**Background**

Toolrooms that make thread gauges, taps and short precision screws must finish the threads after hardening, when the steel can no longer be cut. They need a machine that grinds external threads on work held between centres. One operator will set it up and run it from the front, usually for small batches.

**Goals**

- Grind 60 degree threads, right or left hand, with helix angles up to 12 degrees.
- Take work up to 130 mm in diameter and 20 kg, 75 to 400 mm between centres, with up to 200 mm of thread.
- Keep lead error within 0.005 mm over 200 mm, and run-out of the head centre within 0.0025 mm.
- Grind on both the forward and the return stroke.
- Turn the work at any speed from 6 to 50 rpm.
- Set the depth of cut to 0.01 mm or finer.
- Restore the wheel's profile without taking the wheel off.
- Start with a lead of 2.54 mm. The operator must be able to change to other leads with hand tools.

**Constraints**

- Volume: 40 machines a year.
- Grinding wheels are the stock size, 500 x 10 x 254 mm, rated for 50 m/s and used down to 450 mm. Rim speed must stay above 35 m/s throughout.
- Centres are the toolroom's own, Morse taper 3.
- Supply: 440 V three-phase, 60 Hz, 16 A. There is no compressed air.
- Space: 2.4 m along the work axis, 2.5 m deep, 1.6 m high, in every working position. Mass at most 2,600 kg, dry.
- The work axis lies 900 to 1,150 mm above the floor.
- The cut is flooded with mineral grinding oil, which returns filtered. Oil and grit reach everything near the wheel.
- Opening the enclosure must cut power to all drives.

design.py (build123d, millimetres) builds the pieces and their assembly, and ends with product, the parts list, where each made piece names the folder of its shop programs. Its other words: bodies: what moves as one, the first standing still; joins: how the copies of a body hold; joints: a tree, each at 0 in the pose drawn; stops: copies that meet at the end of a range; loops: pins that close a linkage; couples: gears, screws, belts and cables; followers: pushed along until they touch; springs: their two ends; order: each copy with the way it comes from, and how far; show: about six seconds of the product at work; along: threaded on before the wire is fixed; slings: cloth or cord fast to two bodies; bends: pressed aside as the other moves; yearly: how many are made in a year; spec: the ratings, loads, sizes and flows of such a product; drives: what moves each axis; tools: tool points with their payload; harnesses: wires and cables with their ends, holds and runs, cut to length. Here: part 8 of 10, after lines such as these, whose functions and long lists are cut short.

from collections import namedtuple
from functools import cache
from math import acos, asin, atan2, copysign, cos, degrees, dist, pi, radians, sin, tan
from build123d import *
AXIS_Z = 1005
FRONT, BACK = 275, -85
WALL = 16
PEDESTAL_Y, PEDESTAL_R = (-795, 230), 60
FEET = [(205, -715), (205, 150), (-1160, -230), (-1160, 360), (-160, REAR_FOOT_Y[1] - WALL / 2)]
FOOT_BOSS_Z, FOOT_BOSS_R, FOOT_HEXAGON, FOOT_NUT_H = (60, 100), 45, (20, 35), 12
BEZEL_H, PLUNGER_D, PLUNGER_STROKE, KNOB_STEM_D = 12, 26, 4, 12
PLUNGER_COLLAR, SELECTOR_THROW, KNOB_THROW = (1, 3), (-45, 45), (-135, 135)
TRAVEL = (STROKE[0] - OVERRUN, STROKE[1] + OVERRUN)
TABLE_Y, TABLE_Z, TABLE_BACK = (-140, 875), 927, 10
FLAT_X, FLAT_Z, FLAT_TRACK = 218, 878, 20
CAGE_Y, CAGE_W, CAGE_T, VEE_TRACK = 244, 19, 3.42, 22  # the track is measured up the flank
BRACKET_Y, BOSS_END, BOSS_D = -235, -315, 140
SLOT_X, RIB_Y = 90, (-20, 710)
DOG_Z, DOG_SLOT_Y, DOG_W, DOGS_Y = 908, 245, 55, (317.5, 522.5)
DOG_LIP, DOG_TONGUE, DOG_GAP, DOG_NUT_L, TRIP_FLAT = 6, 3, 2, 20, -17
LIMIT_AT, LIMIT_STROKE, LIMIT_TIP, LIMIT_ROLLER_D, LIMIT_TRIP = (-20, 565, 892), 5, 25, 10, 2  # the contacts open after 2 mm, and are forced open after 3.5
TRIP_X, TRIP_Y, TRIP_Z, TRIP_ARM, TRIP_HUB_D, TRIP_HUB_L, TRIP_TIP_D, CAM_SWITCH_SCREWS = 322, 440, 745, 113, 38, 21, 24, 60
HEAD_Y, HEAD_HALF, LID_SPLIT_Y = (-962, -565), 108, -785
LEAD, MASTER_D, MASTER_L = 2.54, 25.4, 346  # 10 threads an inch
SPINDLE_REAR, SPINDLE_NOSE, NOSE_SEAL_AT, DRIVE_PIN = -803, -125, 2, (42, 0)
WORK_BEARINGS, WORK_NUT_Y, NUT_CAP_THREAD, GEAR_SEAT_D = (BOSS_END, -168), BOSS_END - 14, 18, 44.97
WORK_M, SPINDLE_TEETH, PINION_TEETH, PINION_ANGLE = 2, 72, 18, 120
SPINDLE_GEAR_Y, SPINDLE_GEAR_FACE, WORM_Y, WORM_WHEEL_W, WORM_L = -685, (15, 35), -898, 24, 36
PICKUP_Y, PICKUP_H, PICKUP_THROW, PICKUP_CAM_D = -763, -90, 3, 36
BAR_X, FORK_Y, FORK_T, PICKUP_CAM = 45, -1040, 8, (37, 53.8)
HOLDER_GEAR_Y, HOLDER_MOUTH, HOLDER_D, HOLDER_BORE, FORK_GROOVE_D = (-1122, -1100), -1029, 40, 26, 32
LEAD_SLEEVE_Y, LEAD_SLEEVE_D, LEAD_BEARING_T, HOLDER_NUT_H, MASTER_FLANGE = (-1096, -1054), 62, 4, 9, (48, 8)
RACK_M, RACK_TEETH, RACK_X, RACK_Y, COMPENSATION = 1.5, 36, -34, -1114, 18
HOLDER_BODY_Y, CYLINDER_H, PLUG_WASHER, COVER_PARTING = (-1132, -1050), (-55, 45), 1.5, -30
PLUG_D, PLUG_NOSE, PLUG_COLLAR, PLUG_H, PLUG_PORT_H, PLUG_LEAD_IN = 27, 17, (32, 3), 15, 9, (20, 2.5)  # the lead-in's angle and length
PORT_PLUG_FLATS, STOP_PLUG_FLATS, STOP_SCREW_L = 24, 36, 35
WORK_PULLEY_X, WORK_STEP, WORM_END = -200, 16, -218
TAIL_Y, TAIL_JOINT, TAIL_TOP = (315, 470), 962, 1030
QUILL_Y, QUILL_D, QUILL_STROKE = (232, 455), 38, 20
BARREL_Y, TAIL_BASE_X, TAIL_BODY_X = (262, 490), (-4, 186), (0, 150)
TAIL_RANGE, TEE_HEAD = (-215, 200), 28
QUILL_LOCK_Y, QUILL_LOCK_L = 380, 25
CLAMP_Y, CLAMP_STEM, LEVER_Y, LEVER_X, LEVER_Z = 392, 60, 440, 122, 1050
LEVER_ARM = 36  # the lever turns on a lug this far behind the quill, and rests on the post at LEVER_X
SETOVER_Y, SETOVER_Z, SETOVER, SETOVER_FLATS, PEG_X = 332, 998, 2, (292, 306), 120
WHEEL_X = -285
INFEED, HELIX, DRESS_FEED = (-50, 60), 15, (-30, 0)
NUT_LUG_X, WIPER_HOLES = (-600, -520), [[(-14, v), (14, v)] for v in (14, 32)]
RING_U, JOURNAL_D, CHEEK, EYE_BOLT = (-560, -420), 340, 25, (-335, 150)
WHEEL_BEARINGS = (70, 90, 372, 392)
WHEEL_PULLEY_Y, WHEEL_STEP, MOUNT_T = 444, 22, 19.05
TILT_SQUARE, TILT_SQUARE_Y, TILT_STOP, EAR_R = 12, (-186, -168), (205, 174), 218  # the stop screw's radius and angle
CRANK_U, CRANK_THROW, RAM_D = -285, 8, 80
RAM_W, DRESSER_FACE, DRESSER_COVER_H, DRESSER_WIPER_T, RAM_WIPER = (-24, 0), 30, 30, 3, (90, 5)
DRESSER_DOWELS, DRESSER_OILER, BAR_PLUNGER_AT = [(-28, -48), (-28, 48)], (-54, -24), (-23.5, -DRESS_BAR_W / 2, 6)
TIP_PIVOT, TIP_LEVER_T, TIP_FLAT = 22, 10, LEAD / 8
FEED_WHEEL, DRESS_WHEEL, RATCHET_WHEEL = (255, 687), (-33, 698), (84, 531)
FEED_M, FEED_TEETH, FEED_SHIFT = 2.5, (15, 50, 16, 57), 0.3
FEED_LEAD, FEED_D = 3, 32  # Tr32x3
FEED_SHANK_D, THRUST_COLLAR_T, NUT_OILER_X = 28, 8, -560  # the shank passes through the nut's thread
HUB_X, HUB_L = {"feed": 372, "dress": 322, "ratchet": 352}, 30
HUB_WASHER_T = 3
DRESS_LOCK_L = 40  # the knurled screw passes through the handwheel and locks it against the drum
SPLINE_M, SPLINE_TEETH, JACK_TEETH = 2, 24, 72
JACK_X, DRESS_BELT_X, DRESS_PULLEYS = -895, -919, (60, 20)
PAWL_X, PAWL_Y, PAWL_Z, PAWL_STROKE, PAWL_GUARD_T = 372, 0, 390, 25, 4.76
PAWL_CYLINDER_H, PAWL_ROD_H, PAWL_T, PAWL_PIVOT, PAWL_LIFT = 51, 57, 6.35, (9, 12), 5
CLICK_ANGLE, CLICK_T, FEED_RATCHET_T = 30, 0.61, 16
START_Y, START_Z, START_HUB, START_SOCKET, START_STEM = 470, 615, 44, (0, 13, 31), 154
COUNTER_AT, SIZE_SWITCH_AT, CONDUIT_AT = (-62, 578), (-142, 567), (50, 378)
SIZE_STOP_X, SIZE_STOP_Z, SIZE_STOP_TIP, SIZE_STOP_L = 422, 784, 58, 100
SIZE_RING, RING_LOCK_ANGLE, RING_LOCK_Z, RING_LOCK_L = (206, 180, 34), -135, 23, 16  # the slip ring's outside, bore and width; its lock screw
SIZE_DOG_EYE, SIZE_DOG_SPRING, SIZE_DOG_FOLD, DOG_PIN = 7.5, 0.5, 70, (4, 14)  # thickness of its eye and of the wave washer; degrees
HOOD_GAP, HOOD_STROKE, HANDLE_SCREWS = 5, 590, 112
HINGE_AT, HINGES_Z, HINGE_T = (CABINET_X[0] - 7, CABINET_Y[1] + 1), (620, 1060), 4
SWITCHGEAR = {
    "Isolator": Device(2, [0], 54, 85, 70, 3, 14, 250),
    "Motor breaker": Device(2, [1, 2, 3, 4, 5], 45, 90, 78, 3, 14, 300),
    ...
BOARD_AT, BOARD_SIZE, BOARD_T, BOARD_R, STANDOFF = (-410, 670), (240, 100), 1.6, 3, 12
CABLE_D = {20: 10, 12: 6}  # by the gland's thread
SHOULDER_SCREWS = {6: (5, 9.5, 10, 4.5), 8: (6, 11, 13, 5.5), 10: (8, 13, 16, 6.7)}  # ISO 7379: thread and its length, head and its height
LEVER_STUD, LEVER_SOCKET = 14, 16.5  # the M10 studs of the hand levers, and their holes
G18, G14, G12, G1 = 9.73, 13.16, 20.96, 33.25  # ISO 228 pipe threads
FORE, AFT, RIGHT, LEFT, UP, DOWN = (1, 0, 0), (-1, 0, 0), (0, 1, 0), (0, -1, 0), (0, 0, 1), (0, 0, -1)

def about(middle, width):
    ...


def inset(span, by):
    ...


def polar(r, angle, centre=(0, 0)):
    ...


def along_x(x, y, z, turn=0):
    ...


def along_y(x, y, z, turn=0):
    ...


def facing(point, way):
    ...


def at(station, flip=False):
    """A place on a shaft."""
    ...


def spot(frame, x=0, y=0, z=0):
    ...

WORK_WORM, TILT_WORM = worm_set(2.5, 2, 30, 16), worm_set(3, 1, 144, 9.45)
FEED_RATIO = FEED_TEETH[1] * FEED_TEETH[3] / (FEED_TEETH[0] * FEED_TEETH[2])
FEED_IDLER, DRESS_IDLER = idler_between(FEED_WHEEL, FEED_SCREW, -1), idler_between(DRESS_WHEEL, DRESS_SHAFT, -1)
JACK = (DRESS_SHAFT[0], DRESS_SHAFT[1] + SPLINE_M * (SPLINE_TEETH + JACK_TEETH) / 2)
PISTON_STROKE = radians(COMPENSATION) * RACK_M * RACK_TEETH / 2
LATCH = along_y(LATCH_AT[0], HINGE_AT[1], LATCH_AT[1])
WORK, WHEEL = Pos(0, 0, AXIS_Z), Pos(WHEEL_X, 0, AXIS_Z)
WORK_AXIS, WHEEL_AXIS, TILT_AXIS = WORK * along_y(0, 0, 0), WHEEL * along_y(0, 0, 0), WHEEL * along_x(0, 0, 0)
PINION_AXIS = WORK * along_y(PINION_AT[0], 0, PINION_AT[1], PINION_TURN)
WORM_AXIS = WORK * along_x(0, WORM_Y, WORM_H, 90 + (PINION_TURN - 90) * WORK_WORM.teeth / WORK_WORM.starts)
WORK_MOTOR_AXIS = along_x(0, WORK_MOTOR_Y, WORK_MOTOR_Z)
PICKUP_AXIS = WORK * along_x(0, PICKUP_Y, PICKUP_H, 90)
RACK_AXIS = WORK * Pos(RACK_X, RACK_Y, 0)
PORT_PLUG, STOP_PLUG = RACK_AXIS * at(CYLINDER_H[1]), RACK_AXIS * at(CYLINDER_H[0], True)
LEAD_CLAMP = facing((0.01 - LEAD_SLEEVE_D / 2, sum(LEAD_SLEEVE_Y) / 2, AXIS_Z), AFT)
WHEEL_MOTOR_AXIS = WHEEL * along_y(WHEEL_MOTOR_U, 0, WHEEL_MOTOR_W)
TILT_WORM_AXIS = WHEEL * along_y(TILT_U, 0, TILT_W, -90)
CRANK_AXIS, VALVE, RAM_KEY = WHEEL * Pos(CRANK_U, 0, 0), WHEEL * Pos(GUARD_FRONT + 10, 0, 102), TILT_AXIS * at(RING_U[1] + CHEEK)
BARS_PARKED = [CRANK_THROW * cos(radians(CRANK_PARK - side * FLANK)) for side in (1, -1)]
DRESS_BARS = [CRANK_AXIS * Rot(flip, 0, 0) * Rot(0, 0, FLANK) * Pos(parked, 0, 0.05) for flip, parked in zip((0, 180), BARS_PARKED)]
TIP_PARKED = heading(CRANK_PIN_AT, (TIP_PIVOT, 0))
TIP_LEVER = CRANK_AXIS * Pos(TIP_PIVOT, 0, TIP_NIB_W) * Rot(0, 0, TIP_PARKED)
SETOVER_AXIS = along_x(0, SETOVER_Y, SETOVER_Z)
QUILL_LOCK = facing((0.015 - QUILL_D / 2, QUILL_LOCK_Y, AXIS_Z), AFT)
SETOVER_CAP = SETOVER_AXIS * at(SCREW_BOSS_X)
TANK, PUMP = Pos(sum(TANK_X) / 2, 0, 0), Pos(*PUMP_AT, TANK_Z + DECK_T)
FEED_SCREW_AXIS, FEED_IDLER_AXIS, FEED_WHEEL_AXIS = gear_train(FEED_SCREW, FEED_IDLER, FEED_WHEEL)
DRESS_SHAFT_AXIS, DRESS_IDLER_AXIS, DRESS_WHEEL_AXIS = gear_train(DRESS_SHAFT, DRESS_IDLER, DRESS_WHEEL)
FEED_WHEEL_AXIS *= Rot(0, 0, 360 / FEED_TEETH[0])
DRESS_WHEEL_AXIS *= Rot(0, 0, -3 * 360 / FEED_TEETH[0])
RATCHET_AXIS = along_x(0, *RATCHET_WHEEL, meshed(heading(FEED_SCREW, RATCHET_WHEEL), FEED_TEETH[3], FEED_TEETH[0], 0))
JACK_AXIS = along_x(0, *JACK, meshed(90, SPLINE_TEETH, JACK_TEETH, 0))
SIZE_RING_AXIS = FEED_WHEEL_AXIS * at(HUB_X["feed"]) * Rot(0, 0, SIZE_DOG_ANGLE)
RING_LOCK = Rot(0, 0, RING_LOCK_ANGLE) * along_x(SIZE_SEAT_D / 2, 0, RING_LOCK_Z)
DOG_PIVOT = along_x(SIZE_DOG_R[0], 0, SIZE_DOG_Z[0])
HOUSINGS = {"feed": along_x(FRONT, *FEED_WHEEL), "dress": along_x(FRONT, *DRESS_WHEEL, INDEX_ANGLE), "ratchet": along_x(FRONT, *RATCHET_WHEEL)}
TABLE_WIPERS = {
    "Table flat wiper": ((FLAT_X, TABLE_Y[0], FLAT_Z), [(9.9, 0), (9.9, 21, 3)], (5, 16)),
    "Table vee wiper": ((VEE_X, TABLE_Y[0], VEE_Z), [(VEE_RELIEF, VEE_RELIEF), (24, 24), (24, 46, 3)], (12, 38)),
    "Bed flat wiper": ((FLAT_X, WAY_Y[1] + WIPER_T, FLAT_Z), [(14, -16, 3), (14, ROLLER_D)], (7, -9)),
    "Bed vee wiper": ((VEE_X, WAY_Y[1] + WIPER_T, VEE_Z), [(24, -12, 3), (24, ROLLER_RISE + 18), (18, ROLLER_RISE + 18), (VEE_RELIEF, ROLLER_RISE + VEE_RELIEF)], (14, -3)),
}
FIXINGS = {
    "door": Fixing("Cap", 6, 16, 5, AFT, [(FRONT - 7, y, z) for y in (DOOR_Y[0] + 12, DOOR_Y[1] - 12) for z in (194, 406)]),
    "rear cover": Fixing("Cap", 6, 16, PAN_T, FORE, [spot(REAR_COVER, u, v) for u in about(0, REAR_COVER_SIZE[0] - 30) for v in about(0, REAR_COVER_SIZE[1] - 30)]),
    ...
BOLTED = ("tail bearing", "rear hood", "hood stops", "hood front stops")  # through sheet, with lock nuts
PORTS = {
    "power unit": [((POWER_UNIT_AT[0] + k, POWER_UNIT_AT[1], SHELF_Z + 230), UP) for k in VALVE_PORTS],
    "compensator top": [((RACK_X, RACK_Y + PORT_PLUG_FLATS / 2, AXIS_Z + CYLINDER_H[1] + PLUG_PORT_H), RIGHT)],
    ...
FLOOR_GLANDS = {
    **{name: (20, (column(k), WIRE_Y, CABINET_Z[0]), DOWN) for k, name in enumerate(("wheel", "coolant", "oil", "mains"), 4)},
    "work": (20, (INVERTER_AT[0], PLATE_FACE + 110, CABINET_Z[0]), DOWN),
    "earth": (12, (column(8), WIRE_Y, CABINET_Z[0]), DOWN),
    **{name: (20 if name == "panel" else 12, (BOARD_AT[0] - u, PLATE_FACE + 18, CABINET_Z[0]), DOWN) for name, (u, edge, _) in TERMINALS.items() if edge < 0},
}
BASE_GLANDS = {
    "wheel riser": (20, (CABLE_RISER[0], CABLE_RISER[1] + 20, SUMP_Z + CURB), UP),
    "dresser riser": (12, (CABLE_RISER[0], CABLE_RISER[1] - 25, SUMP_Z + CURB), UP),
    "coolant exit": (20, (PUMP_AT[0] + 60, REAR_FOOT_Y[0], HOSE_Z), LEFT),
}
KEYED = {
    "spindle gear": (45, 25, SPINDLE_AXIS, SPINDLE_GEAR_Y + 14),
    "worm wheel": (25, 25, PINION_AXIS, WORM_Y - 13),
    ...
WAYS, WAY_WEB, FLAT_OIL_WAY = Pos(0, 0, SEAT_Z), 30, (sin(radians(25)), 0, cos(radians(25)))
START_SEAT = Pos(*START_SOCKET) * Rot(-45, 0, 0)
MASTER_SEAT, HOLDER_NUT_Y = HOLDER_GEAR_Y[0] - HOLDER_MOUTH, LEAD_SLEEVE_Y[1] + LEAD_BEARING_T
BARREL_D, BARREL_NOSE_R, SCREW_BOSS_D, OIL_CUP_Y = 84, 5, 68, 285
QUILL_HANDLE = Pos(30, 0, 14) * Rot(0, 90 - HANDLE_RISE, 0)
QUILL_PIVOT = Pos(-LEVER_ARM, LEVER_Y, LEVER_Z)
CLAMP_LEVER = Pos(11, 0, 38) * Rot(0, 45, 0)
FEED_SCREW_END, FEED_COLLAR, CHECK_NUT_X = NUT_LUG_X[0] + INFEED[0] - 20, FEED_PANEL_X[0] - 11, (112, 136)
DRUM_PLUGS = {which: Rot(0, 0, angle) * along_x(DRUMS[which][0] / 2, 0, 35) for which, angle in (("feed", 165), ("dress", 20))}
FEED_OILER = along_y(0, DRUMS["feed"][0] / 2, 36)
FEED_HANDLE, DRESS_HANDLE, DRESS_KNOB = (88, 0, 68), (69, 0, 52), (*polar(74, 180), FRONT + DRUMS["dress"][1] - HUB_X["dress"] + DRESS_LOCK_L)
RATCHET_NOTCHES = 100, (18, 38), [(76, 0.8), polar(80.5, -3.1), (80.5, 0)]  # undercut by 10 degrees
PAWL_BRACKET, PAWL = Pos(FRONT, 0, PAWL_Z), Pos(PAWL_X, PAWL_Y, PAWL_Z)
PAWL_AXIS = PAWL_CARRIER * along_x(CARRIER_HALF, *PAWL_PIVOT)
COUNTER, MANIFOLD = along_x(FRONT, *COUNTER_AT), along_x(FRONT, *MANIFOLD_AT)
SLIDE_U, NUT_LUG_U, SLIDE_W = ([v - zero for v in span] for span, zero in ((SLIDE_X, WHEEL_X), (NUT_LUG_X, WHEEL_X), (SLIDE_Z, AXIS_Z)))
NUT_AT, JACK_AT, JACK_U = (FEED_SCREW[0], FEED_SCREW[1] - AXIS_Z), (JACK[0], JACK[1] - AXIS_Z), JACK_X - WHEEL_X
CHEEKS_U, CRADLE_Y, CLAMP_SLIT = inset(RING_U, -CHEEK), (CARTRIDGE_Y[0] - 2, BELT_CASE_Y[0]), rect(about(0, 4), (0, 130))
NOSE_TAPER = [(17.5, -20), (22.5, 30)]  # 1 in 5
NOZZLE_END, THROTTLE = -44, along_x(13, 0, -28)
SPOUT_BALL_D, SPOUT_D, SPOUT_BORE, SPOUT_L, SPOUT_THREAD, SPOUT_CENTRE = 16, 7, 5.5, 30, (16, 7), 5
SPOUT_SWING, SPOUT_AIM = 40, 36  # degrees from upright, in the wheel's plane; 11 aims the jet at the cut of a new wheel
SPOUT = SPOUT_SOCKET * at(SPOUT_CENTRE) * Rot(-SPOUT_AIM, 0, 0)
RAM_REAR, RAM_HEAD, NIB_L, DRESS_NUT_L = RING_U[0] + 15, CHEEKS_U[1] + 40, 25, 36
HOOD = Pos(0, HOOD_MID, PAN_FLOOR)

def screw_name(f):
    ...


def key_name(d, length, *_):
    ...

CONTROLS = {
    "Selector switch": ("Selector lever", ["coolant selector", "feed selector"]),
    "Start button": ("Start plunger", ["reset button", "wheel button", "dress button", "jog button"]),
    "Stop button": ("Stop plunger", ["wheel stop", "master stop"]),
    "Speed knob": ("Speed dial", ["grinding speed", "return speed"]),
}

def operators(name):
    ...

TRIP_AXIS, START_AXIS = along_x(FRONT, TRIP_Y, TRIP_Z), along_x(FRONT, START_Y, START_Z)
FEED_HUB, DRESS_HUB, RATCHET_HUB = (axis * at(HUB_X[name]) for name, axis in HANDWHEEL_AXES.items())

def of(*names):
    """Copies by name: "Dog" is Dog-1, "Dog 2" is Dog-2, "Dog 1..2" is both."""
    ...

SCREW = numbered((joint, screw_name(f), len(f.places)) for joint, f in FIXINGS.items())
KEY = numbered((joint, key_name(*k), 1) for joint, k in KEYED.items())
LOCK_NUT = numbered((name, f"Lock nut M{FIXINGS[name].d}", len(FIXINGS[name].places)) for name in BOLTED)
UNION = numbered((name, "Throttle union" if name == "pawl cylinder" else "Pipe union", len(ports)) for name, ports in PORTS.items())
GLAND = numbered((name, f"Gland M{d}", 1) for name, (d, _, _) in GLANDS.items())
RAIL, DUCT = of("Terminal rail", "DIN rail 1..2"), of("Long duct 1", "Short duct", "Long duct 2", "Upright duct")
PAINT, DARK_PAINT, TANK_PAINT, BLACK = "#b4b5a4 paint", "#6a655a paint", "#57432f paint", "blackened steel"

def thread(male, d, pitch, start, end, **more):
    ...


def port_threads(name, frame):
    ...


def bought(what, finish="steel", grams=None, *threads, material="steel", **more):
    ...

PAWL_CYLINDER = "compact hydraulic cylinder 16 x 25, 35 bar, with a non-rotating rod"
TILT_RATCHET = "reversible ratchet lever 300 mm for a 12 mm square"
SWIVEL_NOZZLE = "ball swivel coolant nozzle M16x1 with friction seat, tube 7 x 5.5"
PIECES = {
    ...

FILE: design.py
    **{f"Lock nut M{d}": {"bought": f"ISO7040 M{d}"} for d in sorted({FIXINGS[name].d for name in BOLTED})},
    "Weld nut": bought("weld nut DIN 929 M8", TANK_PAINT, None, thread(False, 8, 1.25, 0, 6.5)),
    "Bar seal": {"bought": "ORING 12x2"},
    "Pickup seal": {"bought": "ORING 16x2"},
    "Worm seal": bought("shaft seal 20 x 30 x 5", "black rubber", material="rubber NBR"),
    "Plug washer": bought("copper sealing ring DIN 7603 27 x 32", "copper", material="copper"),
    "Sealing nut": bought("sealing locknut M6", "zinc steel", None, thread(False, 6, 1, 0, 5)),
    "Grip screw": bought("shoulder screw ISO 7379 8 x 32", BLACK, None, thread(True, 6, 1, 0, -11)),
    "Start knob": bought("ball knob DIN 319, 45, M8", "black plastic", None, thread(False, 8, 1.25, 0, 15), material="bakelite"),
    "Clamp knob": bought("steel ball knob 28, M8", "chrome", None, thread(False, 8, 1.25, 0, 15)),
    "Oil plug": bought("screw plug DIN 910 G1/8 with seal", "zinc steel", None, thread(True, G18, 0.907, 0, -8)),
    "Sight glass": bought("oil level sight glass G1/8", "brass", None, thread(True, G18, 0.907, 0, -8), material="brass"),
    "Drain socket": bought("weld socket G1/2", TANK_PAINT, None, thread(False, G12, 1.814, 0, 15)),
    "Tank plug": bought("screw plug DIN 910 G1/2 with seal", "zinc steel", None, thread(True, G12, 1.814, 0, -8)),
    **{name: bought(f"steel-backed {name.lower()}, cut to the way", "black rubber", material="rubber NBR") for name in TABLE_WIPERS},
    "Plate spacer": bought("spacer sleeve 5.3 x 10 x 15", "zinc steel"),
    "Machine handle": bought("machine handle DIN 39 M10", "chrome", None, thread(True, 10, 1.5, 0, -14)),
    "Dial knob": bought(f"knurled screw DIN 464 M10 x {DRESS_LOCK_L}", BLACK, None, thread(True, 10, 1.5, 0, -DRESS_LOCK_L)),
    "Ring lock screw": bought(f"knurled screw M10 x {RING_LOCK_L} with brass tip", BLACK, None, thread(True, 10, 1.5, 0, -RING_LOCK_L)),
    "Quill lock screw": bought(f"knurled screw M10 x {QUILL_LOCK_L} with brass tip", BLACK, None, thread(True, 10, 1.5, 0, -QUILL_LOCK_L)),
    "Size stop screw": bought(f"knurled screw M10 x {SIZE_STOP_L} with locking patch, brass", "brass", None, thread(True, 10, 1.5, 0, -SIZE_STOP_L), material="brass"),
    "Size dog pivot": bought("shoulder screw 6 x 8, M5", BLACK, None, thread(True, 5, 0.8, 0, -SHOULDER_SCREWS[6][1])),
    "Size dog washer": bought("wave spring washer 6.2 x 10, 1 mm free, 40 N at 0.5 mm", material="spring steel"),
    "Size dog pin": {"bought": "ISO2338 4x14"},
    "Pawl cylinder": bought(PAWL_CYLINDER, BLACK, None, *port_threads("pawl cylinder", PAWL)),
    "Pawl rod": bought(PAWL_CYLINDER, "chrome", None, thread(False, 4, 0.7, PAWL_ROD_H, PAWL_ROD_H - 14)),
    "Pawl pivot": bought("shoulder screw 6 x 6.5, M5", BLACK, None, thread(True, 5, 0.8, 0, -SHOULDER_SCREWS[6][1])),
    "Pawl stop nut": {"bought": "ISO4032 M6"},
    "Throttle union": bought("push-in union M8x1 for 4 mm tube with a 0.3 orifice, 80 bar", "brass", None, thread(True, 8, 1, 0, -6), material="brass"),
    "Stroke counter": bought("preset stroke counter 24 V with reset key", PAINT, 1200),
    "Size switch": bought("enclosed push-button switch 24 V", "dark grey plastic", 80),
    "Oil manifold": bought("way oil metering manifold, four outlets", PAINT, 700, *port_threads("manifold", MANIFOLD)),
    "Tilt clamp screw": bought("tommy screw DIN 6304 M16", BLACK, None, thread(True, 16, 2, 4, 55)),
    "Tilt ratchet hub": bought(TILT_RATCHET, BLACK),
    "Tilt ratchet lever": bought(TILT_RATCHET, BLACK),
    "Tilt ratchet washer": bought("large washer 6.4 x 18 x 1.6", "zinc steel"),
    "Lead clamp screw": bought("tommy screw DIN 6304 M16 with brass tip", BLACK, None, thread(True, 16, 2, 4, 55)),
    "Lead bearing outer": bought("needle thrust bearing AXK 4060 with two washers AS 4060"),
    "Lead bearing inner": bought("needle thrust bearing AXK 4060 with two washers AS 4060"),
    "Holder nut": bought("locknut KMK 8 with its locking insert", BLACK, None, thread(False, HOLDER_D, 1.5, 0, HOLDER_NUT_H)),
    "Bracket dowel": {"bought": "ISO2338 8x30"},
    "Hose tail": bought("push-lock hose tail G1/4 x 13", "brass", None, thread(True, G14, 1.337, 0, -12), material="brass"),
    "Spout socket": bought(SWIVEL_NOZZLE, "nickel", None, thread(True, SPOUT_THREAD[0], 1, 0, -SPOUT_THREAD[1]), material="brass"),
    "Coolant spout": bought(SWIVEL_NOZZLE, "brass", material="brass"),
    "Hood handle": bought("pull handle 112", "chrome", 180, *[thread(False, 5, 0.8, (0, y, 0), (0, y, 10)) for y in about(0, HANDLE_SCREWS)]),
    "Clinch nut": {"bought": "CLINCH M5"},
    "Handle nut": {"bought": "CLINCH M4"},
    **{f"Hinge {leaf} leaf": bought("lift-off hinge 80, with one leaf to weld on", PAINT) for leaf in ("pin", "eye")},
    "Latch body": bought("quarter-turn latch", "chrome", None, thread(True, 22, 1, 0, -2.9)),
    "Latch nut": bought("panel nut M22x1", "zinc steel", None, thread(False, 22, 1, 0, 2.8)),
    "Door gasket": bought("self-adhesive NBR foam strip 18 x 5", "black rubber", material="foam"),
    "Latch key": bought("quarter-turn latch", "chrome", None, thread(False, 5, 0.8, -5.8, 5)),
    "Latch cam": bought("latch tongue 36 with lead-in and 8 mm square", "zinc steel"),
    **{name: bought("DIN rail 35 x 7.5", "zinc steel") for name in ("DIN rail", "Terminal rail")},
    **{f"{name} duct": bought("slotted wiring duct 40 x 60", "grey plastic", material="PVC") for name in ("Long", "Short", "Upright")},
    **{f"{name} duct lid": bought("wiring duct lid 40", "grey plastic", material="PVC") for name in ("Long", "Short")},
    **{f"Gland M{d}": bought(f"cable gland M{d}x1.5", "nickel", None, thread(True, d, 1.5, 0, -8), material="brass") for d in CABLE_D},
    **{f"Gland nut M{d}": bought(f"gland locknut M{d}x1.5", "nickel", None, thread(False, d, 1.5, 0, 3), material="brass") for d in CABLE_D},
    "Standoff": bought("hexagon spacer M3 x 12", "brass", None, thread(False, 3, 0.5, STANDOFF, STANDOFF - 8), thread(True, 3, 0.5, 0, -6), material="brass"),
    "Earth stud": {"bought": "STUD M5x16"},
    "Filter fan": bought("filter fan 24 V 4 W, 25 m3/h", "light grey plastic", 250, material="ABS"),
    "Outlet filter": bought("outlet filter 116 x 116", "light grey plastic", 90, material="ABS"),
    "Main handle": bought("lockable door coupling handle for a 6 mm shaft", "red plastic", 120, material="PA66"),
    "Terminal box lid": bought("terminal box lid with gasket", PAINT),
    "Work inverter": bought("inverter 440 V 1.5 kW on a finned heat sink", "dark grey plastic", 1600, material="aluminium"),
    **{name: bought(what, "light grey plastic", SWITCHGEAR[name].grams, material="PC V0") for name, what in {
        "Isolator": "main isolator 440 V 25 A", "Motor breaker": "motor protection breaker 440 V", "Control supply": "power supply 440 V to 24 V 5 A", "Safety relay": "two-channel safety relay 24 V with cross-fault detection",
        "Contactor": "contactor 440 V 9 A, coil 24 V with suppressor", "Terminal strip": "terminal strip, four poles to 10 mm2"}.items()},

    "Load meter": bought("round panel ammeter 10 A", "#d8d8cc plastic", 250, material="ABS"),
    **{screw_name(f): {"bought": f"{dict(Cap='ISO4762', Button='ISO7380', Hex='ISO4017', Set='ISO4026')[f.head]} M{f.d}x{f.length}"} for f in FIXINGS.values()},
    **{key_name(*k): bought(f"parallel key DIN 6885 A {key_name(*k)[4:]}") for k in KEYED.values()},
}
# Threads that are cut on made pieces, other than the tapped holes of FIXINGS
THREADS = {
    "Master screw": [thread(True, MASTER_D, LEAD, 5, MASTER_L)],
    "Screw holder": [thread(True, HOLDER_D, 1.5, HOLDER_NUT_Y - 1, FORK_Y)],
    "Master nut": [thread(False, MASTER_D, LEAD, -6, 54)],
    "Work spindle": [thread(True, 45, 1.5, SPINDLE_REAR, SPINDLE_REAR + NUT_CAP_THREAD), thread(True, 50, 1.5, WORK_NUT_Y, WORK_BEARINGS[0] + 1)],
    "Work worm": [thread(True, 12, 1.75, WORM_END, WORK_PULLEY_X - 1)],
    "Pickup shaft": [thread(True, 12, 1.75, 147, 158 + HUB_WASHER_T)],
    "Nut cap": [thread(False, 45, 1.5, -3, 14)],
    "Stop plug": [thread(True, PLUG_D, 1.5, -3, 6 - PLUG_NOSE), thread(False, 6, 1, PLUG_H, 0), *port_threads("compensator bottom", STOP_PLUG)],
    "Dog": [thread(False, 8, 1.25, *[(TRIP_X - FRONT, y, TRIP_Z + TRIP_ARM - DOG_Z) for y in about(0, DOG_W)])],
    "Port plug": [thread(True, PLUG_D, 1.5, -3, 6 - PLUG_NOSE), thread(False, 8, 1, *[(0, y, PLUG_PORT_H) for y in about(0, PORT_PLUG_FLATS)])],
    "Holder bracket": [thread(False, PLUG_D, 1.5, (RACK_X, RACK_Y, a), (RACK_X, RACK_Y, b)) for a, b in zip(CYLINDER_H, inset(CYLINDER_H, PLUG_NOSE - 3))],
    "Base": [thread(False, 25, 1.5, *[(CONDUIT_AT[0], PEDESTAL_Y[0] + k, CONDUIT_AT[1]) for k in (0, WALL)]), *port_threads("slide ways", Location()),
             *[thread(False, 24, 3, *[(x, y, z) for z in FOOT_BOSS_Z]) for x, y in FEET],
             *[thread(False, d, 1.5, seat, spot(facing(seat, way), z=-WALL)) for d, seat, way in BASE_GLANDS.values()]],
    "Way plate": port_threads("table ways", WAYS),
    "Tailstock body": [thread(False, 8, 1, *[(0, OIL_CUP_Y, LEVER_Z - AXIS_Z - k) for k in (0, 10)])],
    "Feed screw": [thread(True, FEED_D, FEED_LEAD, FEED_SCREW_END, NUT_LUG_X[1] + INFEED[1]), thread(True, 20, 1.5, CHECK_NUT_X[0] + 3, CHECK_NUT_X[1])],
    "Dresser shaft": [thread(True, 20, 1.5, CHECK_NUT_X[0] + 3, CHECK_NUT_X[1])],
    **{f"{which.title()} pinion": [thread(True, 12, 1.75, hub + HUB_L + 2, hub + HUB_L + HUB_WASHER_T + 12)] for which, hub in HUB_X.items()},
    "Feed housing": [thread(False, 8, 1, *[spot(FEED_OILER, 0, 0, z) for z in (0, -14)])],
    "Wheel spindle": [thread(True, 24, 1.5, -36, NOSE_TAPER[0][1] - 3, left=True), thread(True, 50, 1.5, WHEEL_BEARINGS[3] + 20, WHEEL_BEARINGS[3] + 33),
                      thread(True, 20, 1.5, *[WHEEL_PULLEY_Y + 2 * WHEEL_STEP + k for k in (2, 13)])],
    "Feed nut": [thread(False, FEED_D, FEED_LEAD, -12, 60)],
    "Dresser screw": [thread(True, 20, FEED_LEAD, CHEEKS_U[0] + 12, RAM_REAR + 70, left=True)],
    "Dresser nut": [thread(False, 20, FEED_LEAD, 0, DRESS_NUT_L, left=True)],
    "Dresser cover": [thread(False, 8, 1, *[(*DRESSER_OILER, DRESSER_COVER_H - k) for k in (0, 12)])],
    "Setover screw": [thread(True, 10, 1, 104, 136.5)],
    "Setover nut": [thread(False, 10, 1, (-10, 0, SETOVER_Z - TAIL_JOINT), (10, 0, SETOVER_Z - TAIL_JOINT))],
    "Idler stud": [thread(True, 12, 1.75, -3, -18)],
    "Feed panel": [thread(False, 12, 1.75, (20, *p), (0, *p)) for p in (FEED_IDLER, DRESS_IDLER)],
    "Wheel slide": [thread(False, 12, 1.75, *[(JACK_X - WHEEL_X + k, JACK[0], JACK[1] - AXIS_Z) for k in (0, 22)]),
                    thread(False, 8, 1, *[(NUT_OILER_X - WHEEL_X, NUT_AT[0], SLIDE_W[1] - k) for k in (0, 12)])],
    **{name: [thread(True, 10, 1.5, -2, -LEVER_STUD), thread(True, 8, 1.25, stem + 1.5, stem + 11)] for name, stem in (("Start lever", START_STEM), ("Clamp lever", CLAMP_STEM))},
    "Start hub": [thread(False, 10, 1.5, START_SOCKET, spot(START_SEAT, 0, 0, -LEVER_SOCKET))],
    "Clamp nut": [thread(False, 10, 1.5, spot(CLAMP_LEVER, 0, 0, 0), spot(CLAMP_LEVER, 0, 0, -LEVER_SOCKET)), thread(False, 12, 1.75, 0, 22)],
    "Tee bolt": [thread(True, 12, 1.75, 105, 135)],
    "Quill handle": [thread(True, 10, 1.5, -2, -LEVER_STUD)],
    "Quill lever": [thread(False, 10, 1.5, spot(QUILL_HANDLE, 0, 0, 0), spot(QUILL_HANDLE, 0, 0, -LEVER_SOCKET))],
    "Coolant nozzle": [thread(True, 12, 1, 2, 12), thread(False, SPOUT_THREAD[0], 1, NOZZLE_END, NOZZLE_END + SPOUT_THREAD[1] + 1)],
    "Coolant valve": [thread(False, 12, 1, 0, 14)],
}
for piece_name, cut_threads in THREADS.items():
    PIECES[piece_name]["threads"] = cut_threads
PIECES["Click spring"]["flexible"] = True
for piece_name in ("Feed handwheel", "Dress handwheel", "Pickup handwheel", "Ratchet wheel"):
    PIECES[piece_name]["inside"] = PAINT


def screwed(*joints):
    return [copy for joint in joints for copy in SCREW[joint]]


def controls(*names):
    """The joint, the axis and the fixed and moving copy of each operator of these kinds."""
    return [(job, axis, of(f"{name} {n}", f"{CONTROLS[name][0]} {n}")) for name in names for n, (job, axis) in enumerate(zip(CONTROLS[name][1], operators(name)), 1)]


BODIES = {
    "frame": of("Base"),
    "table": of("Table", "Work bearing outer 1..2", "Nose ring", "Nose seal", "Table flat wiper", "Table vee wiper", "Way skirt", "Limit cam 1..2")
    + screwed("nose ring", "slot end", "near tail stop", "far tail stop", "table wipers", "way skirt", "limit cam"),
    "limit switch": of("Limit plunger"),
    "left dog": of("Dog 1", "Dog nut 1", "Dog locknut 1") + SCREW["dogs"][:1] + SCREW["left dog"],
    "right dog": of("Dog 2", "Dog nut 2", "Dog locknut 2") + SCREW["dogs"][1:] + SCREW["right dog"],
    "trip lever": of("Trip lever", "Cam switch shaft 1") + SCREW["trip lever"],
    "start lever": of("Start hub", "Start lever", "Start knob", "Cam switch shaft 2") + SCREW["start hub"],
    "work spindle": of("Work spindle", "Work bearing inner 1..2", "Bearing locknut 1", "Driver plate", "Drive pin", "Centre 1", "Spindle gear", "Master nut", "Nut cap")
    + screwed("driver", "spindle gear", "master nut") + KEY["spindle gear"],
    "long pinion": of("Long pinion", "Work worm wheel", "Gear bearing inner 1..2") + SCREW["worm wheel"] + KEY["worm wheel"],
    "work worm": of("Work worm", "Worm pulley", "Hub washer 5", "Pulley nut", "Gear bearing inner 3..4") + KEY["worm pulley"],
    "work motor": of("Work motor shaft", "Work motor pulley") + SCREW["work motor pulley"] + KEY["work motor"],
    "pickup wheel": of("Pickup shaft", "Pickup handwheel", "Hub washer 4", "Dome nut 4", "Grip screw 1..2", "Pickup seal", "Pickup spring") + KEY["pickup"],
    "slide bar": of("Slide bar", "Lead sleeve", "Lead bearing outer 1..2", "Fork", "Bar seal") + SCREW["fork"],
    "lead clamp": of("Lead clamp screw"),
    "holder": of("Screw holder", "Master screw", "Lead bearing inner 1..2", "Holder nut") + SCREW["master screw"],
    "compensator": of("Rack piston", "Piston seal 1..2"),
    "tailstock": of("Tailstock base", "Setover nut", "Tee bolt"),
    "tail clamp": of("Clamp nut", "Clamp lever", "Clamp knob"),
    "setover": of("Tailstock body", "Spring cap", "Setover cap", "Shoulder screw", "Oil cup 1", "Quill spring") + screwed("spring cap", "setover cap"),
    "setover screw": of("Setover screw", "Setover dial") + SCREW["setover dial"],
    "quill": of("Quill", "Quill pin", "Centre 2"),
    "quill lock": of("Quill lock screw"),
    "quill lever": of("Quill lever", "Quill handle"),
    "feed wheel": of("Feed pinion", "Feed handwheel", "Feed ratchet", "Machine handle 1", "Hub washer 1", "Dome nut 1") + SCREW["feed ratchet"] + KEY["feed"],
    "size ring": of("Size ring", "Size dog pivot", "Size dog washer", "Size dog pin 1..2"),
    "size dog": of("Size dog"),
    "ring lock": of("Ring lock screw"),
    "feed idler": of("Idler pinion 1", "Idler gear 1", "Idler bush 1..2"),
    "feed screw": of("Feed screw", "Thrust collar", "Feed gear 1", "Check nut 1", "Check nut 3", "Thrust shaft washer 1", "Thrust shaft washer 3") + KEY["feed screw"],
    "ratchet wheel": of("Ratchet pinion", "Ratchet wheel", "Hub washer 3", "Dome nut 3") + KEY["ratchet"],
    "feed pawl": of("Pawl rod", "Pawl carrier", "Pawl pivot", "Pawl spring") + SCREW["pawl"],
    "pawl": of("Feed pawl"),
    "size stop": of("Size stop screw"),
    "dress wheel": of("Dress pinion", "Dress handwheel", "Machine handle 2", "Hub washer 2", "Dome nut 2") + KEY["dress"],
    "dress lock": of("Dial knob"),
    "dress idler": of("Idler pinion 2", "Idler gear 2", "Idler bush 3..4"),
    "dress shaft": of("Dresser shaft", "Feed gear 2", "Check nut 2", "Check nut 4", "Thrust shaft washer 2", "Thrust shaft washer 4") + KEY["dress shaft"],
    "infeed": of("Wheel slide", "Feed nut", "Ring cap", "Tilt pointer", "Helix index", "Oil cup 3", "Gear guard", "Idler stud 3", "Dresser belt", "Flat wiper 1..2", "Vee wiper 1..2")
    + screwed("feed nut", "ring cap", "tilt stop", "tilt pointer", "helix index", "gear guard", "rear wipers", "front wipers"),
    "jack gear": of("Jack gear", "Jack pulley", "Idler bush 5..6") + SCREW["jack pulley"],
    "tilt wheel": of("Tilt shaft", "Tilt worm", "Worm pin", "Tilt handwheel", "Tilt ratchet hub", "Tilt ratchet washer") + screwed("tilt handwheel", "tilt ratchet"),
    "tilt lever": of("Tilt ratchet lever"),
    "tilt clamp": of("Tilt clamp screw"),
    "helix": of("Cradle", "Tilt segment", "Spindle sleeve", "Wheel bearing outer 1..4", "Preload washer", "Front seal cap", "Rear seal cap", "Front shaft seal", "Rear shaft seal", "Wheel guard",
                "Guard cover", "Coolant valve", "Coolant nozzle", "Spout socket", "Throttle screw", "Hose tail", "Belt case", "Belt cover", "Motor mount", "Mount washer 1..4", "Motor nut 1..4",
                "Wheel motor", "Wheel belt", "Ram key", "Ram wiper", "Dresser cap", "Helix scale")
    + screwed("tilt segment", "cartridge clamp", "front seal cap", "rear seal cap", "wheel guard", "guard cover", "coolant valve", "valve lug", "cock", "belt case", "belt cover", "wheel motor", "motor mount", "belt jack",
              "ram key", "dresser cap"),
    "wheel": of("Wheel spindle", "Wheel bearing inner 1..4", "Bearing spacer", "Bearing locknut 2", "Wheel hub", "Grinding wheel", "Wheel blotter 1..2", "Wheel flange", "Wheel nut", "Wheel pulley", "Pulley washer", "Check nut 5")
    + screwed("wheel flange", "balance") + KEY["wheel pulley"],
    "wheel motor": of("Wheel motor shaft", "Wheel motor pulley") + SCREW["wheel motor pulley"] + KEY["wheel motor"],
    "coolant cock": of("Coolant cock", "Cock seal", "Cock lever") + SCREW["cock lever"],
    "coolant spout": of("Coolant spout"),
    "dresser screw": of("Dresser screw", "Dresser pulley") + SCREW["dresser pulley"],
    "dresser feed": of("Dresser ram", "Dresser nut", "Dresser cover", "Dresser motor", "Tip pivot", "Bar plunger 1..2", "Dresser wiper 1..2", "Dresser dowel 1..2", "Oil cup 4")
    + screwed("dresser cover", "dresser motor", "upper wiper", "lower wiper"),
    "tip diamond": of("Tip lever", "Diamond nib 3") + SCREW["nib 3"],
    "dresser crank": of("Dresser crank", "Dresser motor shaft") + SCREW["dresser crank"],
    "right diamond": of("Dresser bar 1", "Diamond nib 1") + SCREW["nib 1"],
    "left diamond": of("Dresser bar 2", "Diamond nib 2") + SCREW["nib 2"],
    "hood": of("Front hood", "Hood nose", "Hood runner 1..2", "Hood handle") + SCREW["hood handle"],
    "cabinet door": of("Cabinet door", "Hinge eye leaf 1..2", "Latch body", "Latch nut", "Main handle", "Handle nut 1..2", "Earth stud 3", "Stud washer 12", "Stud nut 12") + SCREW["main handle"],
    "door latch": of("Latch key", "Latch cam") + SCREW["latch cam"],
    "coolant pump": of("Pump impeller"),
    **{job: unit[1:] for job, _, unit in controls(*CONTROLS)},
}


def joint(name, kind, on, axis, span=None, **more):
    """The joint that moves the body of the same name about or along a frame's z axis."""
    return {"name": name, "type": kind, "on": on, "moves": name, "at": tuple(axis.position), "axis": tuple(round(v, 9) for v in Plane(axis).z_dir), **({"range": span} if span else {}), **more}


def stops(name, span, first, second=None):
    return [{"joint": name, "at": end, "between": copies} for end, copies in zip(span, (first, second or first))]


def geared(follows, drive, ratio, *between, **more):
    return {"follows": follows, "drive": drive, **({"ratio": ratio} if ratio else {}), "between": of(*between), **more}


FEED_TURN = -360 * FEED_RATIO / FEED_LEAD  # degrees of a handwheel for each millimetre
TOOTH_FEED = FEED_LEAD * FEED_TEETH[0] / FEED_TEETH[3] / RATCHET_NOTCHES[0]  # the infeed of one tooth of the ratchet wheel
DOG_RANGES = (DOG_SLOT_Y + DOG_NUT_L / 2 - DOGS_Y[0], DOG_GAP), (-DOG_GAP, TABLE_Y[1] - 12 - DOG_NUT_L / 2 - DOGS_Y[1])
JOINTS = [
    joint("table", "slide", "frame", along_y(130, CAGE_Y, FLAT_Z), TRAVEL, lifts_off=True, after={"left dog": -TRAVEL[1], "right dog": -TRAVEL[0]}),
    joint("work spindle", "hinge", "table", WORK_AXIS * at(BRACKET_Y)),
    joint("long pinion", "hinge", "frame", PINION_AXIS * at(WORM_Y)),
    joint("work worm", "hinge", "frame", WORM_AXIS),
    joint("work motor", "hinge", "frame", WORK_MOTOR_AXIS * at(-90)),
    joint("pickup wheel", "hinge", "frame", PICKUP_AXIS * at(90), after={"lead clamp": 90}, holds_by=of("Pickup spring", "Workhead")),
    joint("slide bar", "slide", "frame", WORK * along_y(BAR_X, HEAD_Y[0], PICKUP_H), about(0, 2 * PICKUP_THROW), after={"lead clamp": 90}),
    joint("lead clamp", "screw", "frame", LEAD_CLAMP * at(15), (0, 90), pitch=2),
    joint("holder", "hinge", "slide bar", WORK_AXIS * at(sum(LEAD_SLEEVE_Y) / 2), (-COMPENSATION, 0)),
    joint("compensator", "slide", "frame", RACK_AXIS, (-PISTON_STROKE, 0)),
    joint("left dog", "slide", "table", along_y(FRONT, DOGS_Y[0], DOG_Z), DOG_RANGES[0], holds_by=of("Dog nut 1", "Table")),
    joint("right dog", "slide", "table", along_y(FRONT, DOGS_Y[1], DOG_Z), DOG_RANGES[1], holds_by=of("Dog nut 2", "Table")),
    joint("trip lever", "hinge", "frame", TRIP_AXIS, (-12, 12), after={"left dog": -50, "right dog": 50}, holds_by=of("Cam switch case 1", "Cam switch shaft 1")),
    joint("start lever", "hinge", "frame", START_AXIS, (-12, 12), holds_by=of("Cam switch case 2", "Cam switch shaft 2")),
    joint("limit switch", "slide", "frame", along_x(*LIMIT_AT), (-LIMIT_STROKE, 0)),
    joint("tailstock", "slide", "table", along_y(SLOT_X, CLAMP_Y, TABLE_Z), TAIL_RANGE, after={"tail clamp": 45}),
    joint("tail clamp", "screw", "tailstock", Pos(SLOT_X, CLAMP_Y, TAIL_TOP), (0, 45), pitch=1.75),
    joint("setover", "slide", "tailstock", SETOVER_AXIS * at(100), (-SETOVER, SETOVER)),
    joint("setover screw", "hinge", "setover", SETOVER_CAP, (-360 * SETOVER, 360 * SETOVER), after={"tail clamp": 45}),
    joint("quill", "slide", "setover", WORK_AXIS * at(BARREL_Y[0]), (0, QUILL_STROKE), after={"quill lock": 180}),
    joint("quill lock", "screw", "setover", QUILL_LOCK * at(12), (0, 180), pitch=1.5),
    joint("quill lever", "hinge", "setover", QUILL_PIVOT, (0, degrees(atan2(QUILL_STROKE, LEVER_ARM))), after={"quill lock": 180}),
    joint("infeed", "slide", "frame", FEED_SCREW_AXIS * at(NUT_LUG_X[0]), INFEED),
    joint("feed screw", "hinge", "frame", FEED_SCREW_AXIS * at(70)),
    joint("feed idler", "hinge", "frame", FEED_IDLER_AXIS * at(110)),
    joint("feed wheel", "hinge", "frame", FEED_WHEEL_AXIS * at(FRONT), [x * FEED_TURN for x in reversed(INFEED)], after={"size dog": SIZE_DOG_FOLD}),
    joint("size ring", "hinge", "feed wheel", SIZE_RING_AXIS * at(SIZE_RING[2] / 2), after={"ring lock": 180, "size dog": SIZE_DOG_FOLD}),
    joint("size dog", "hinge", "size ring", SIZE_RING_AXIS * DOG_PIVOT * at(SIZE_DOG_EYE / 2), (0, SIZE_DOG_FOLD), holds_by=of("Size dog washer", "Size dog")),
    joint("ring lock", "screw", "size ring", SIZE_RING_AXIS * RING_LOCK * at(6), (0, 180), pitch=1.5),
    joint("ratchet wheel", "hinge", "frame", RATCHET_AXIS * at(FRONT)),
    joint("feed pawl", "slide", "frame", PAWL, (0, PAWL_STROKE)),
    joint("pawl", "hinge", "feed pawl", PAWL_AXIS * at(PAWL_T / 2), (0, PAWL_LIFT)),
    joint("size stop", "screw", "frame", along_y(SIZE_STOP_X, FEED_WHEEL[0] + 127, SIZE_STOP_Z), [mm * 360 / 1.5 for mm in (-4, 81)], pitch=1.5, comes_out=True),
    joint("helix", "hinge", "infeed", TILT_AXIS * at(sum(RING_U) / 2), (-HELIX, HELIX)),
    joint("tilt wheel", "hinge", "infeed", TILT_WORM_AXIS, about(0, 2 * HELIX * TILT_WORM.teeth), after={"tilt clamp": 90}),
    joint("tilt lever", "hinge", "infeed", TILT_WORM_AXIS * at(sum(TILT_SQUARE_Y) / 2), (-120, 0), holds_by=of("Tilt ratchet hub", "Tilt ratchet lever")),
    joint("tilt clamp", "screw", "infeed", WHEEL * Pos(sum(RING_U) / 2, 0, 190), (0, 90), pitch=2),
    joint("wheel", "hinge", "helix", WHEEL_AXIS * at(240)),
    joint("wheel motor", "hinge", "helix", WHEEL_MOTOR_AXIS * at(400)),
    joint("coolant cock", "hinge", "helix", VALVE * at(130), (-90, 0), holds_by=of("Cock seal", "Coolant valve")),
    joint("coolant spout", "hinge", "helix", SPOUT * along_x(0, 0, 0), about(SPOUT_AIM, 2 * SPOUT_SWING), holds_by=of("Spout socket", "Coolant spout")),  # only the ball's swing in the wheel's plane
    joint("dress wheel", "hinge", "frame", DRESS_WHEEL_AXIS * at(FRONT), [x * FEED_TURN for x in reversed(DRESS_FEED)], after={"dress lock": 180}),
    joint("dress lock", "screw", "dress wheel", DRESS_HUB * Pos(*DRESS_KNOB) * at(-10), (0, 180), pitch=1.5),
    joint("dress idler", "hinge", "frame", DRESS_IDLER_AXIS * at(110)),
    joint("dress shaft", "hinge", "frame", DRESS_SHAFT_AXIS * at(70)),
    joint("jack gear", "hinge", "infeed", JACK_AXIS * at(JACK_X - 30)),
    joint("dresser screw", "hinge", "helix", TILT_AXIS * at(RING_U[0] - CHEEK)),
    joint("dresser feed", "slide", "helix", TILT_AXIS * at(RAM_REAR), DRESS_FEED),
    joint("dresser crank", "hinge", "dresser feed", CRANK_AXIS * at(30)),
    joint("right diamond", "slide", "dresser feed", DRESS_BARS[0] * along_x(0, 0, 0), about(-BARS_PARKED[0], 2 * CRANK_THROW)),
    joint("left diamond", "slide", "dresser feed", DRESS_BARS[1] * along_x(0, 0, 0), about(-BARS_PARKED[1], 2 * CRANK_THROW)),
    joint("tip diamond", "hinge", "dresser feed", TIP_LEVER, about(-TIP_PARKED, 2 * degrees(asin(CRANK_THROW / TIP_PIVOT)))),
    joint("hood", "slide", "frame", HOOD * along_x(-600, 0, 0), (-HOOD_STROKE, 0), lifts_off=True),
    joint("cabinet door", "hinge", "frame", Pos(*HINGE_AT, HINGES_Z[0]), (0, 120), after={"door latch": 90}, lifts_off=True),
    joint("door latch", "hinge", "cabinet door", LATCH, holds_by=of("Latch body", "Latch key")),
    joint("coolant pump", "hinge", "frame", PUMP * at(-300)),
    *[joint(job, "slide", "frame", axis * at(BEZEL_H / 2), (-PLUNGER_STROKE, 0)) for job, axis, _ in controls("Start button", "Stop button")],
    *[joint(job, "hinge", "frame", axis * at(BEZEL_H / 2), SELECTOR_THROW, holds_by=unit) for job, axis, unit in controls("Selector switch")],
    *[joint(job, "hinge", "frame", axis * at(BEZEL_H / 2), KNOB_THROW, holds_by=unit) for job, axis, unit in controls("Speed knob")],
]
COUPLES = [
    geared("work spindle", "table", 360 / LEAD, "Master nut", "Master screw"),
    geared("long pinion", "work spindle", -SPINDLE_TEETH / PINION_TEETH, "Long pinion", "Spindle gear"),
    geared("work worm", "long pinion", WORK_WORM.teeth / WORK_WORM.starts, "Work worm", "Work worm wheel"),
    geared("work motor", "work worm", None, "Work motor pulley", "Worm pulley", belt="Work belt-1"),
    geared("holder", "compensator", COMPENSATION / PISTON_STROKE, "Screw holder", "Rack piston"),
    geared("setover", "setover screw", 1 / 360, "Setover nut", "Setover screw"),
    geared("feed idler", "feed wheel", -FEED_TEETH[0] / FEED_TEETH[1], "Idler gear 1", "Feed pinion"),
    geared("feed screw", "feed idler", -FEED_TEETH[2] / FEED_TEETH[3], "Feed gear 1", "Idler pinion 1"),
    geared("ratchet wheel", "feed screw", -FEED_TEETH[3] / FEED_TEETH[0], "Ratchet pinion", "Feed gear 1"),
    geared("infeed", "feed screw", -FEED_LEAD / 360, "Feed nut", "Feed screw"),
    geared("helix", "tilt wheel", 1 / TILT_WORM.teeth, "Tilt segment", "Tilt worm"),
    geared("wheel motor", "wheel", None, "Wheel motor pulley", "Wheel pulley", belt="Wheel belt-1"),
    geared("dress idler", "dress wheel", -FEED_TEETH[0] / FEED_TEETH[1], "Idler gear 2", "Dress pinion"),
    geared("dress shaft", "dress idler", -FEED_TEETH[2] / FEED_TEETH[3], "Feed gear 2", "Idler pinion 2"),
    geared("jack gear", "dress shaft", -SPLINE_TEETH / JACK_TEETH, "Jack gear", "Dresser shaft"),
    geared("dresser screw", "jack gear", None, "Dresser pulley", "Jack pulley", belt="Dresser belt-1"),
    geared("dresser feed", "dresser screw", FEED_LEAD / 360, "Dresser nut", "Dresser screw", left=True),
]


def put(way, travel, *names):
    copies = [c for name in names for c in (name if isinstance(name, list) else [name] if name[0] == "@" else of(name))]
    return {"put": copies, **({"path": way} if isinstance(way, list) else {"from": way, "travel": travel} if way else {})}


def first(*names):
    return put(None, 0, *names)


def screw_in(name, clear=2):
    return put(tuple(-v for v in FIXINGS[name].way), FIXINGS[name].length + clear, SCREW[name])


def bolt_in(name):
    return screw_in(name), put(FIXINGS[name].way, FIXINGS[name].length, LOCK_NUT[name])


def key_in(name):
    return put(tuple(Plane(KEYED[name][2]).x_dir), 10, KEY[name])


def unions_in(name):
    return put(PORTS[name][0][1], 8, UNION[name])


def wound(name):
    return {"put": of(name), "in_place": "wound"}


def group(name, *steps):
    return {"group": name, "steps": list(steps)}


def bearing(kind, n):
    return of(f"{kind} bearing inner {n}", f"{kind} bearing outer {n}")


def bushed(name, n):
    return put(AFT, 30, f"{name} {2 * n - 1}"), put(FORE, 50, f"{name} {2 * n}")


def thrust_bearing(n):
    return of(f"Thrust housing washer {n}", f"Thrust shaft washer {n}")


ORDER = [
    first("Base"),
    *[step for n in range(1, len(FEET) + 1) for step in (group(f"foot {n}", first(f"Levelling foot {n}"), put(UP, 70, f"Foot locknut {n}")), put(DOWN, 120, f"@foot {n}"))],
    group("power unit", first("Power unit"), unions_in("power unit")), put(FORE, 300, "@power unit"), put([(0, 0, 190), (300, 0, 0)], 0, SCREW["power unit"]),
    put(DOWN, 650, UNION["slide ways"]), put(LEFT, 30, "Drain union"),
    # cabinet; the control cables are laid before the switches go on
    group("cabinet", first("Cabinet shell"), put(DOWN, 20, "Cabinet floor"), put(UP, 20, "Cabinet end"), put(RIGHT, 20, "Cabinet lip 1..2"), put(RIGHT, 20, "Door gasket"),
          put(LEFT, 30, "Plate stud 1..4", "Earth stud 1"), put(AFT, 30, "Earth stud 2"), put(FORE, 30, "Clinch nut 1..4"),
          put(FORE, 60, "Pilot lamp 1..2", "Load meter"), screw_in("meter"), put(AFT, 60, "Ring nut 15..16"), put(AFT, 50, "Filter fan", "Outlet filter"), screw_in("vents", 8),
          put(DOWN, 20, *[GLAND[name] for name in FLOOR_GLANDS]), put([(0, 0, 45), (0, 220, 0)], 0, [GLAND[name][0].replace("Gland", "Gland nut") for name in FLOOR_GLANDS])),
    put(RIGHT, 100, "@cabinet"), screw_in("cabinet"),
    group("switchgear", first("Mounting plate"), put(RIGHT, 20, RAIL), screw_in("rails", 10), put(RIGHT, 20, DUCT[:3]), put(RIGHT, 70, DUCT[3:]), screw_in("ducts", 60),
          put(RIGHT, 70, *[f"{name} 1..{len(device.columns)}" for name, device in SWITCHGEAR.items()]), put(RIGHT, 70, "Work inverter", "Standoff 1..6"), screw_in("inverter"),
          put(RIGHT, 70, "Cycle board"), screw_in("board")),
    put(RIGHT, 220, "Plate spacer 1..4"), put([(0, 20, 0), (0, 0, -25), (0, 200, 0)], 0, "@switchgear"), put(RIGHT, 200, "Stud washer 6..9"), put(RIGHT, 200, "Stud nut 6..9"),
    put(FORE, 60, "Cam switch case 1", "Cam switch shaft 1"), screw_in("trip switch"), put(FORE, 60, "Cam switch case 2", "Cam switch shaft 2"), screw_in("start switch"),
    # wheel slide and feed works
    group("jack", first("Jack gear"), *bushed("Idler bush", 3), put(FORE, 40, "Jack pulley"), screw_in("jack pulley")),
    group("slide", first("Wheel slide"), put(AFT, 90, "Feed nut"), screw_in("feed nut"), put(AFT, 70, "@jack"), put(AFT, 90, "Idler stud 3"),
          put(AFT, 20, "Flat wiper 1", "Vee wiper 1"), screw_in("rear wipers"), put(FORE, 20, "Flat wiper 2", "Vee wiper 2"), screw_in("front wipers"),
          put(UP, 40, "Gear guard", "Oil cup 3"), screw_in("gear guard")),
    put(UP, 300, "@slide"),
    *[group(f"idler {n}", first(f"Idler pinion {n}"), *bushed("Idler bush", n), put(FORE, 30, f"Idler gear {n}"), put(FORE, 90, f"Idler stud {n}")) for n in (1, 2)],
    put(AFT, 1400, "Feed screw"), *[put([(110, 0, 0), (0, 0, 330)], 0, ring) for ring in ("Thrust collar", thrust_bearing(1))],
    group("feed panel", first("Feed panel"), put(FORE, 30, "Feed bush 1..2")),
    put([(80, 0, 0), (0, 0, 330)], 0, "@feed panel"), put([(40, 0, 0), (0, 0, 330)], 0, SCREW["feed thrust"]), screw_in("feed panel"),
    group("dresser shaft", first("Dresser shaft"), put(FORE, 100, thrust_bearing(2))), put(AFT, 1400, "@dresser shaft"),
    *[put([(60, 0, 0), (0, 0, 330)], 0, thrust_bearing(n)) for n in (3, 4)],
    put([(0, 10, 0), (0, 0, 300)], 0, KEY["feed screw"], KEY["dress shaft"]),
    *[put([(48, 0, 0), (0, 0, 330)], 0, name) for name in ("Feed gear 1..2", "Check nut 1..2", "Check nut 3..4", "@idler 1", "@idler 2")],
    *[step for n, name in enumerate(("Feed", "Dress", "Ratchet")) for step in (
        group(f"{name} drive", first(f"{name} housing"), *bushed("Feed bush", n + 2), put(AFT, 300, f"{name} pinion"), key_in(name.lower())),
        put(FORE, 220, f"@{name} drive"), screw_in(f"{name.lower()} housing", 90))],
    put([(0, 10, 0), (150, 0, 0)], 0, "Stop arm"), screw_in("stop arm", 70), put(tuple(Plane(HOUSINGS["dress"]).x_dir), 20, "Dial index"), screw_in("index", 12),
    *[put(tuple(Plane(HOUSINGS[which] * plug).z_dir), 15, f"{which.title()} housing plug") for which, plug in DRUM_PLUGS.items()],

    group("size ring", first("Size ring"), *[put(tuple(Plane(SIZE_RING_AXIS).x_dir), 20, name) for name in ("Size dog pin 1..2", "Size dog", "Size dog washer", "Size dog pivot")],
          put(tuple(Plane(SIZE_RING_AXIS * RING_LOCK).z_dir), 20, "Ring lock screw")),
    group("feed handwheel", first("Feed handwheel"), put(AFT, 60, "@size ring"), put(AFT, 30, "Feed ratchet"), screw_in("feed ratchet")),
    put(FORE, 100, "@feed handwheel"), put(FORE, 60, "Dress handwheel", "Ratchet wheel"), put(FORE, 50, "Hub washer 1..3"), put(FORE, 50, "Dome nut 1..3", "Machine handle 1..2", "Dial knob"),
    put((0, *polar(1, CLICK_ANGLE)), 25, "Click spring"), screw_in("click"), put(RIGHT, SIZE_STOP_L, "Size stop screw"), put(UP, 20, "Oil cup 2"),
    put(FORE, 200, "Stroke counter", "Size switch"), screw_in("counter"), screw_in("size switch"),
    group("manifold", first("Oil manifold"), unions_in("manifold")), put(FORE, 200, "@manifold"), screw_in("oil manifold"),
    group("pawl unit", first("Pawl bracket"), put(LEFT, 60, "Pawl arm"), screw_in("pawl arm", 10), put(FORE, 130, "Drip tray"), screw_in("drip tray", 10),
          put(UP, 110, "Pawl cylinder", "Pawl rod"), screw_in("pawl cylinder"), unions_in("pawl cylinder"), put(UP, 50, "Pawl carrier"), screw_in("pawl", 20),
          put(UP, 30, "Pawl spring"), put(UP, 50, "Feed pawl"), put(FORE, 20, "Pawl pivot")),
    put(FORE, 200, "@pawl unit"), screw_in("pawl bracket"), put(FORE, 100, "Pawl guard"), screw_in("pawl guard"),
    group("pawl stop", first(SCREW["pawl stop"]), put(DOWN, 20, "Pawl stop nut")), put(UP, 15, "@pawl stop"),
    *[put(way, 20, GLAND[name]) for name, (_, _, way) in BASE_GLANDS.items()],
    group("pan", first("Hood pan"), put(AFT, 20, "Pan end")), put(UP, 700, "@pan"), screw_in("pan"), put(UP, 30, "Hood interlock"), screw_in("interlock"),
    # wheelhead
    group("front cap", first("Front seal cap"), put(LEFT, 20, "Front shaft seal")),
    group("rear cap", first("Rear seal cap"), put(RIGHT, 20, "Rear shaft seal")),
    group("wheel spindle", first("Wheel spindle"), put(RIGHT, 450, bearing("Wheel", 1)), put(RIGHT, 450, bearing("Wheel", 2)), put(RIGHT, 420, "Bearing spacer")),
    group("cartridge", first("Spindle sleeve"), put(LEFT, 460, "@wheel spindle"), put(RIGHT, 150, "Preload washer"), put(RIGHT, 150, bearing("Wheel", 3)), put(RIGHT, 150, bearing("Wheel", 4)),
          put(RIGHT, 100, "Bearing locknut 2"), put(LEFT, 120, "@front cap"), screw_in("front seal cap"), put(RIGHT, 100, "@rear cap"), screw_in("rear seal cap"), key_in("wheel pulley")),
    *[group(f"diamond bar {n + 1}", first(f"Dresser bar {n + 1}"), put(tuple(-Plane(bar).y_dir), 20, f"Diamond nib {n + 1}"), screw_in(f"nib {n + 1}")) for n, bar in enumerate(DRESS_BARS)],
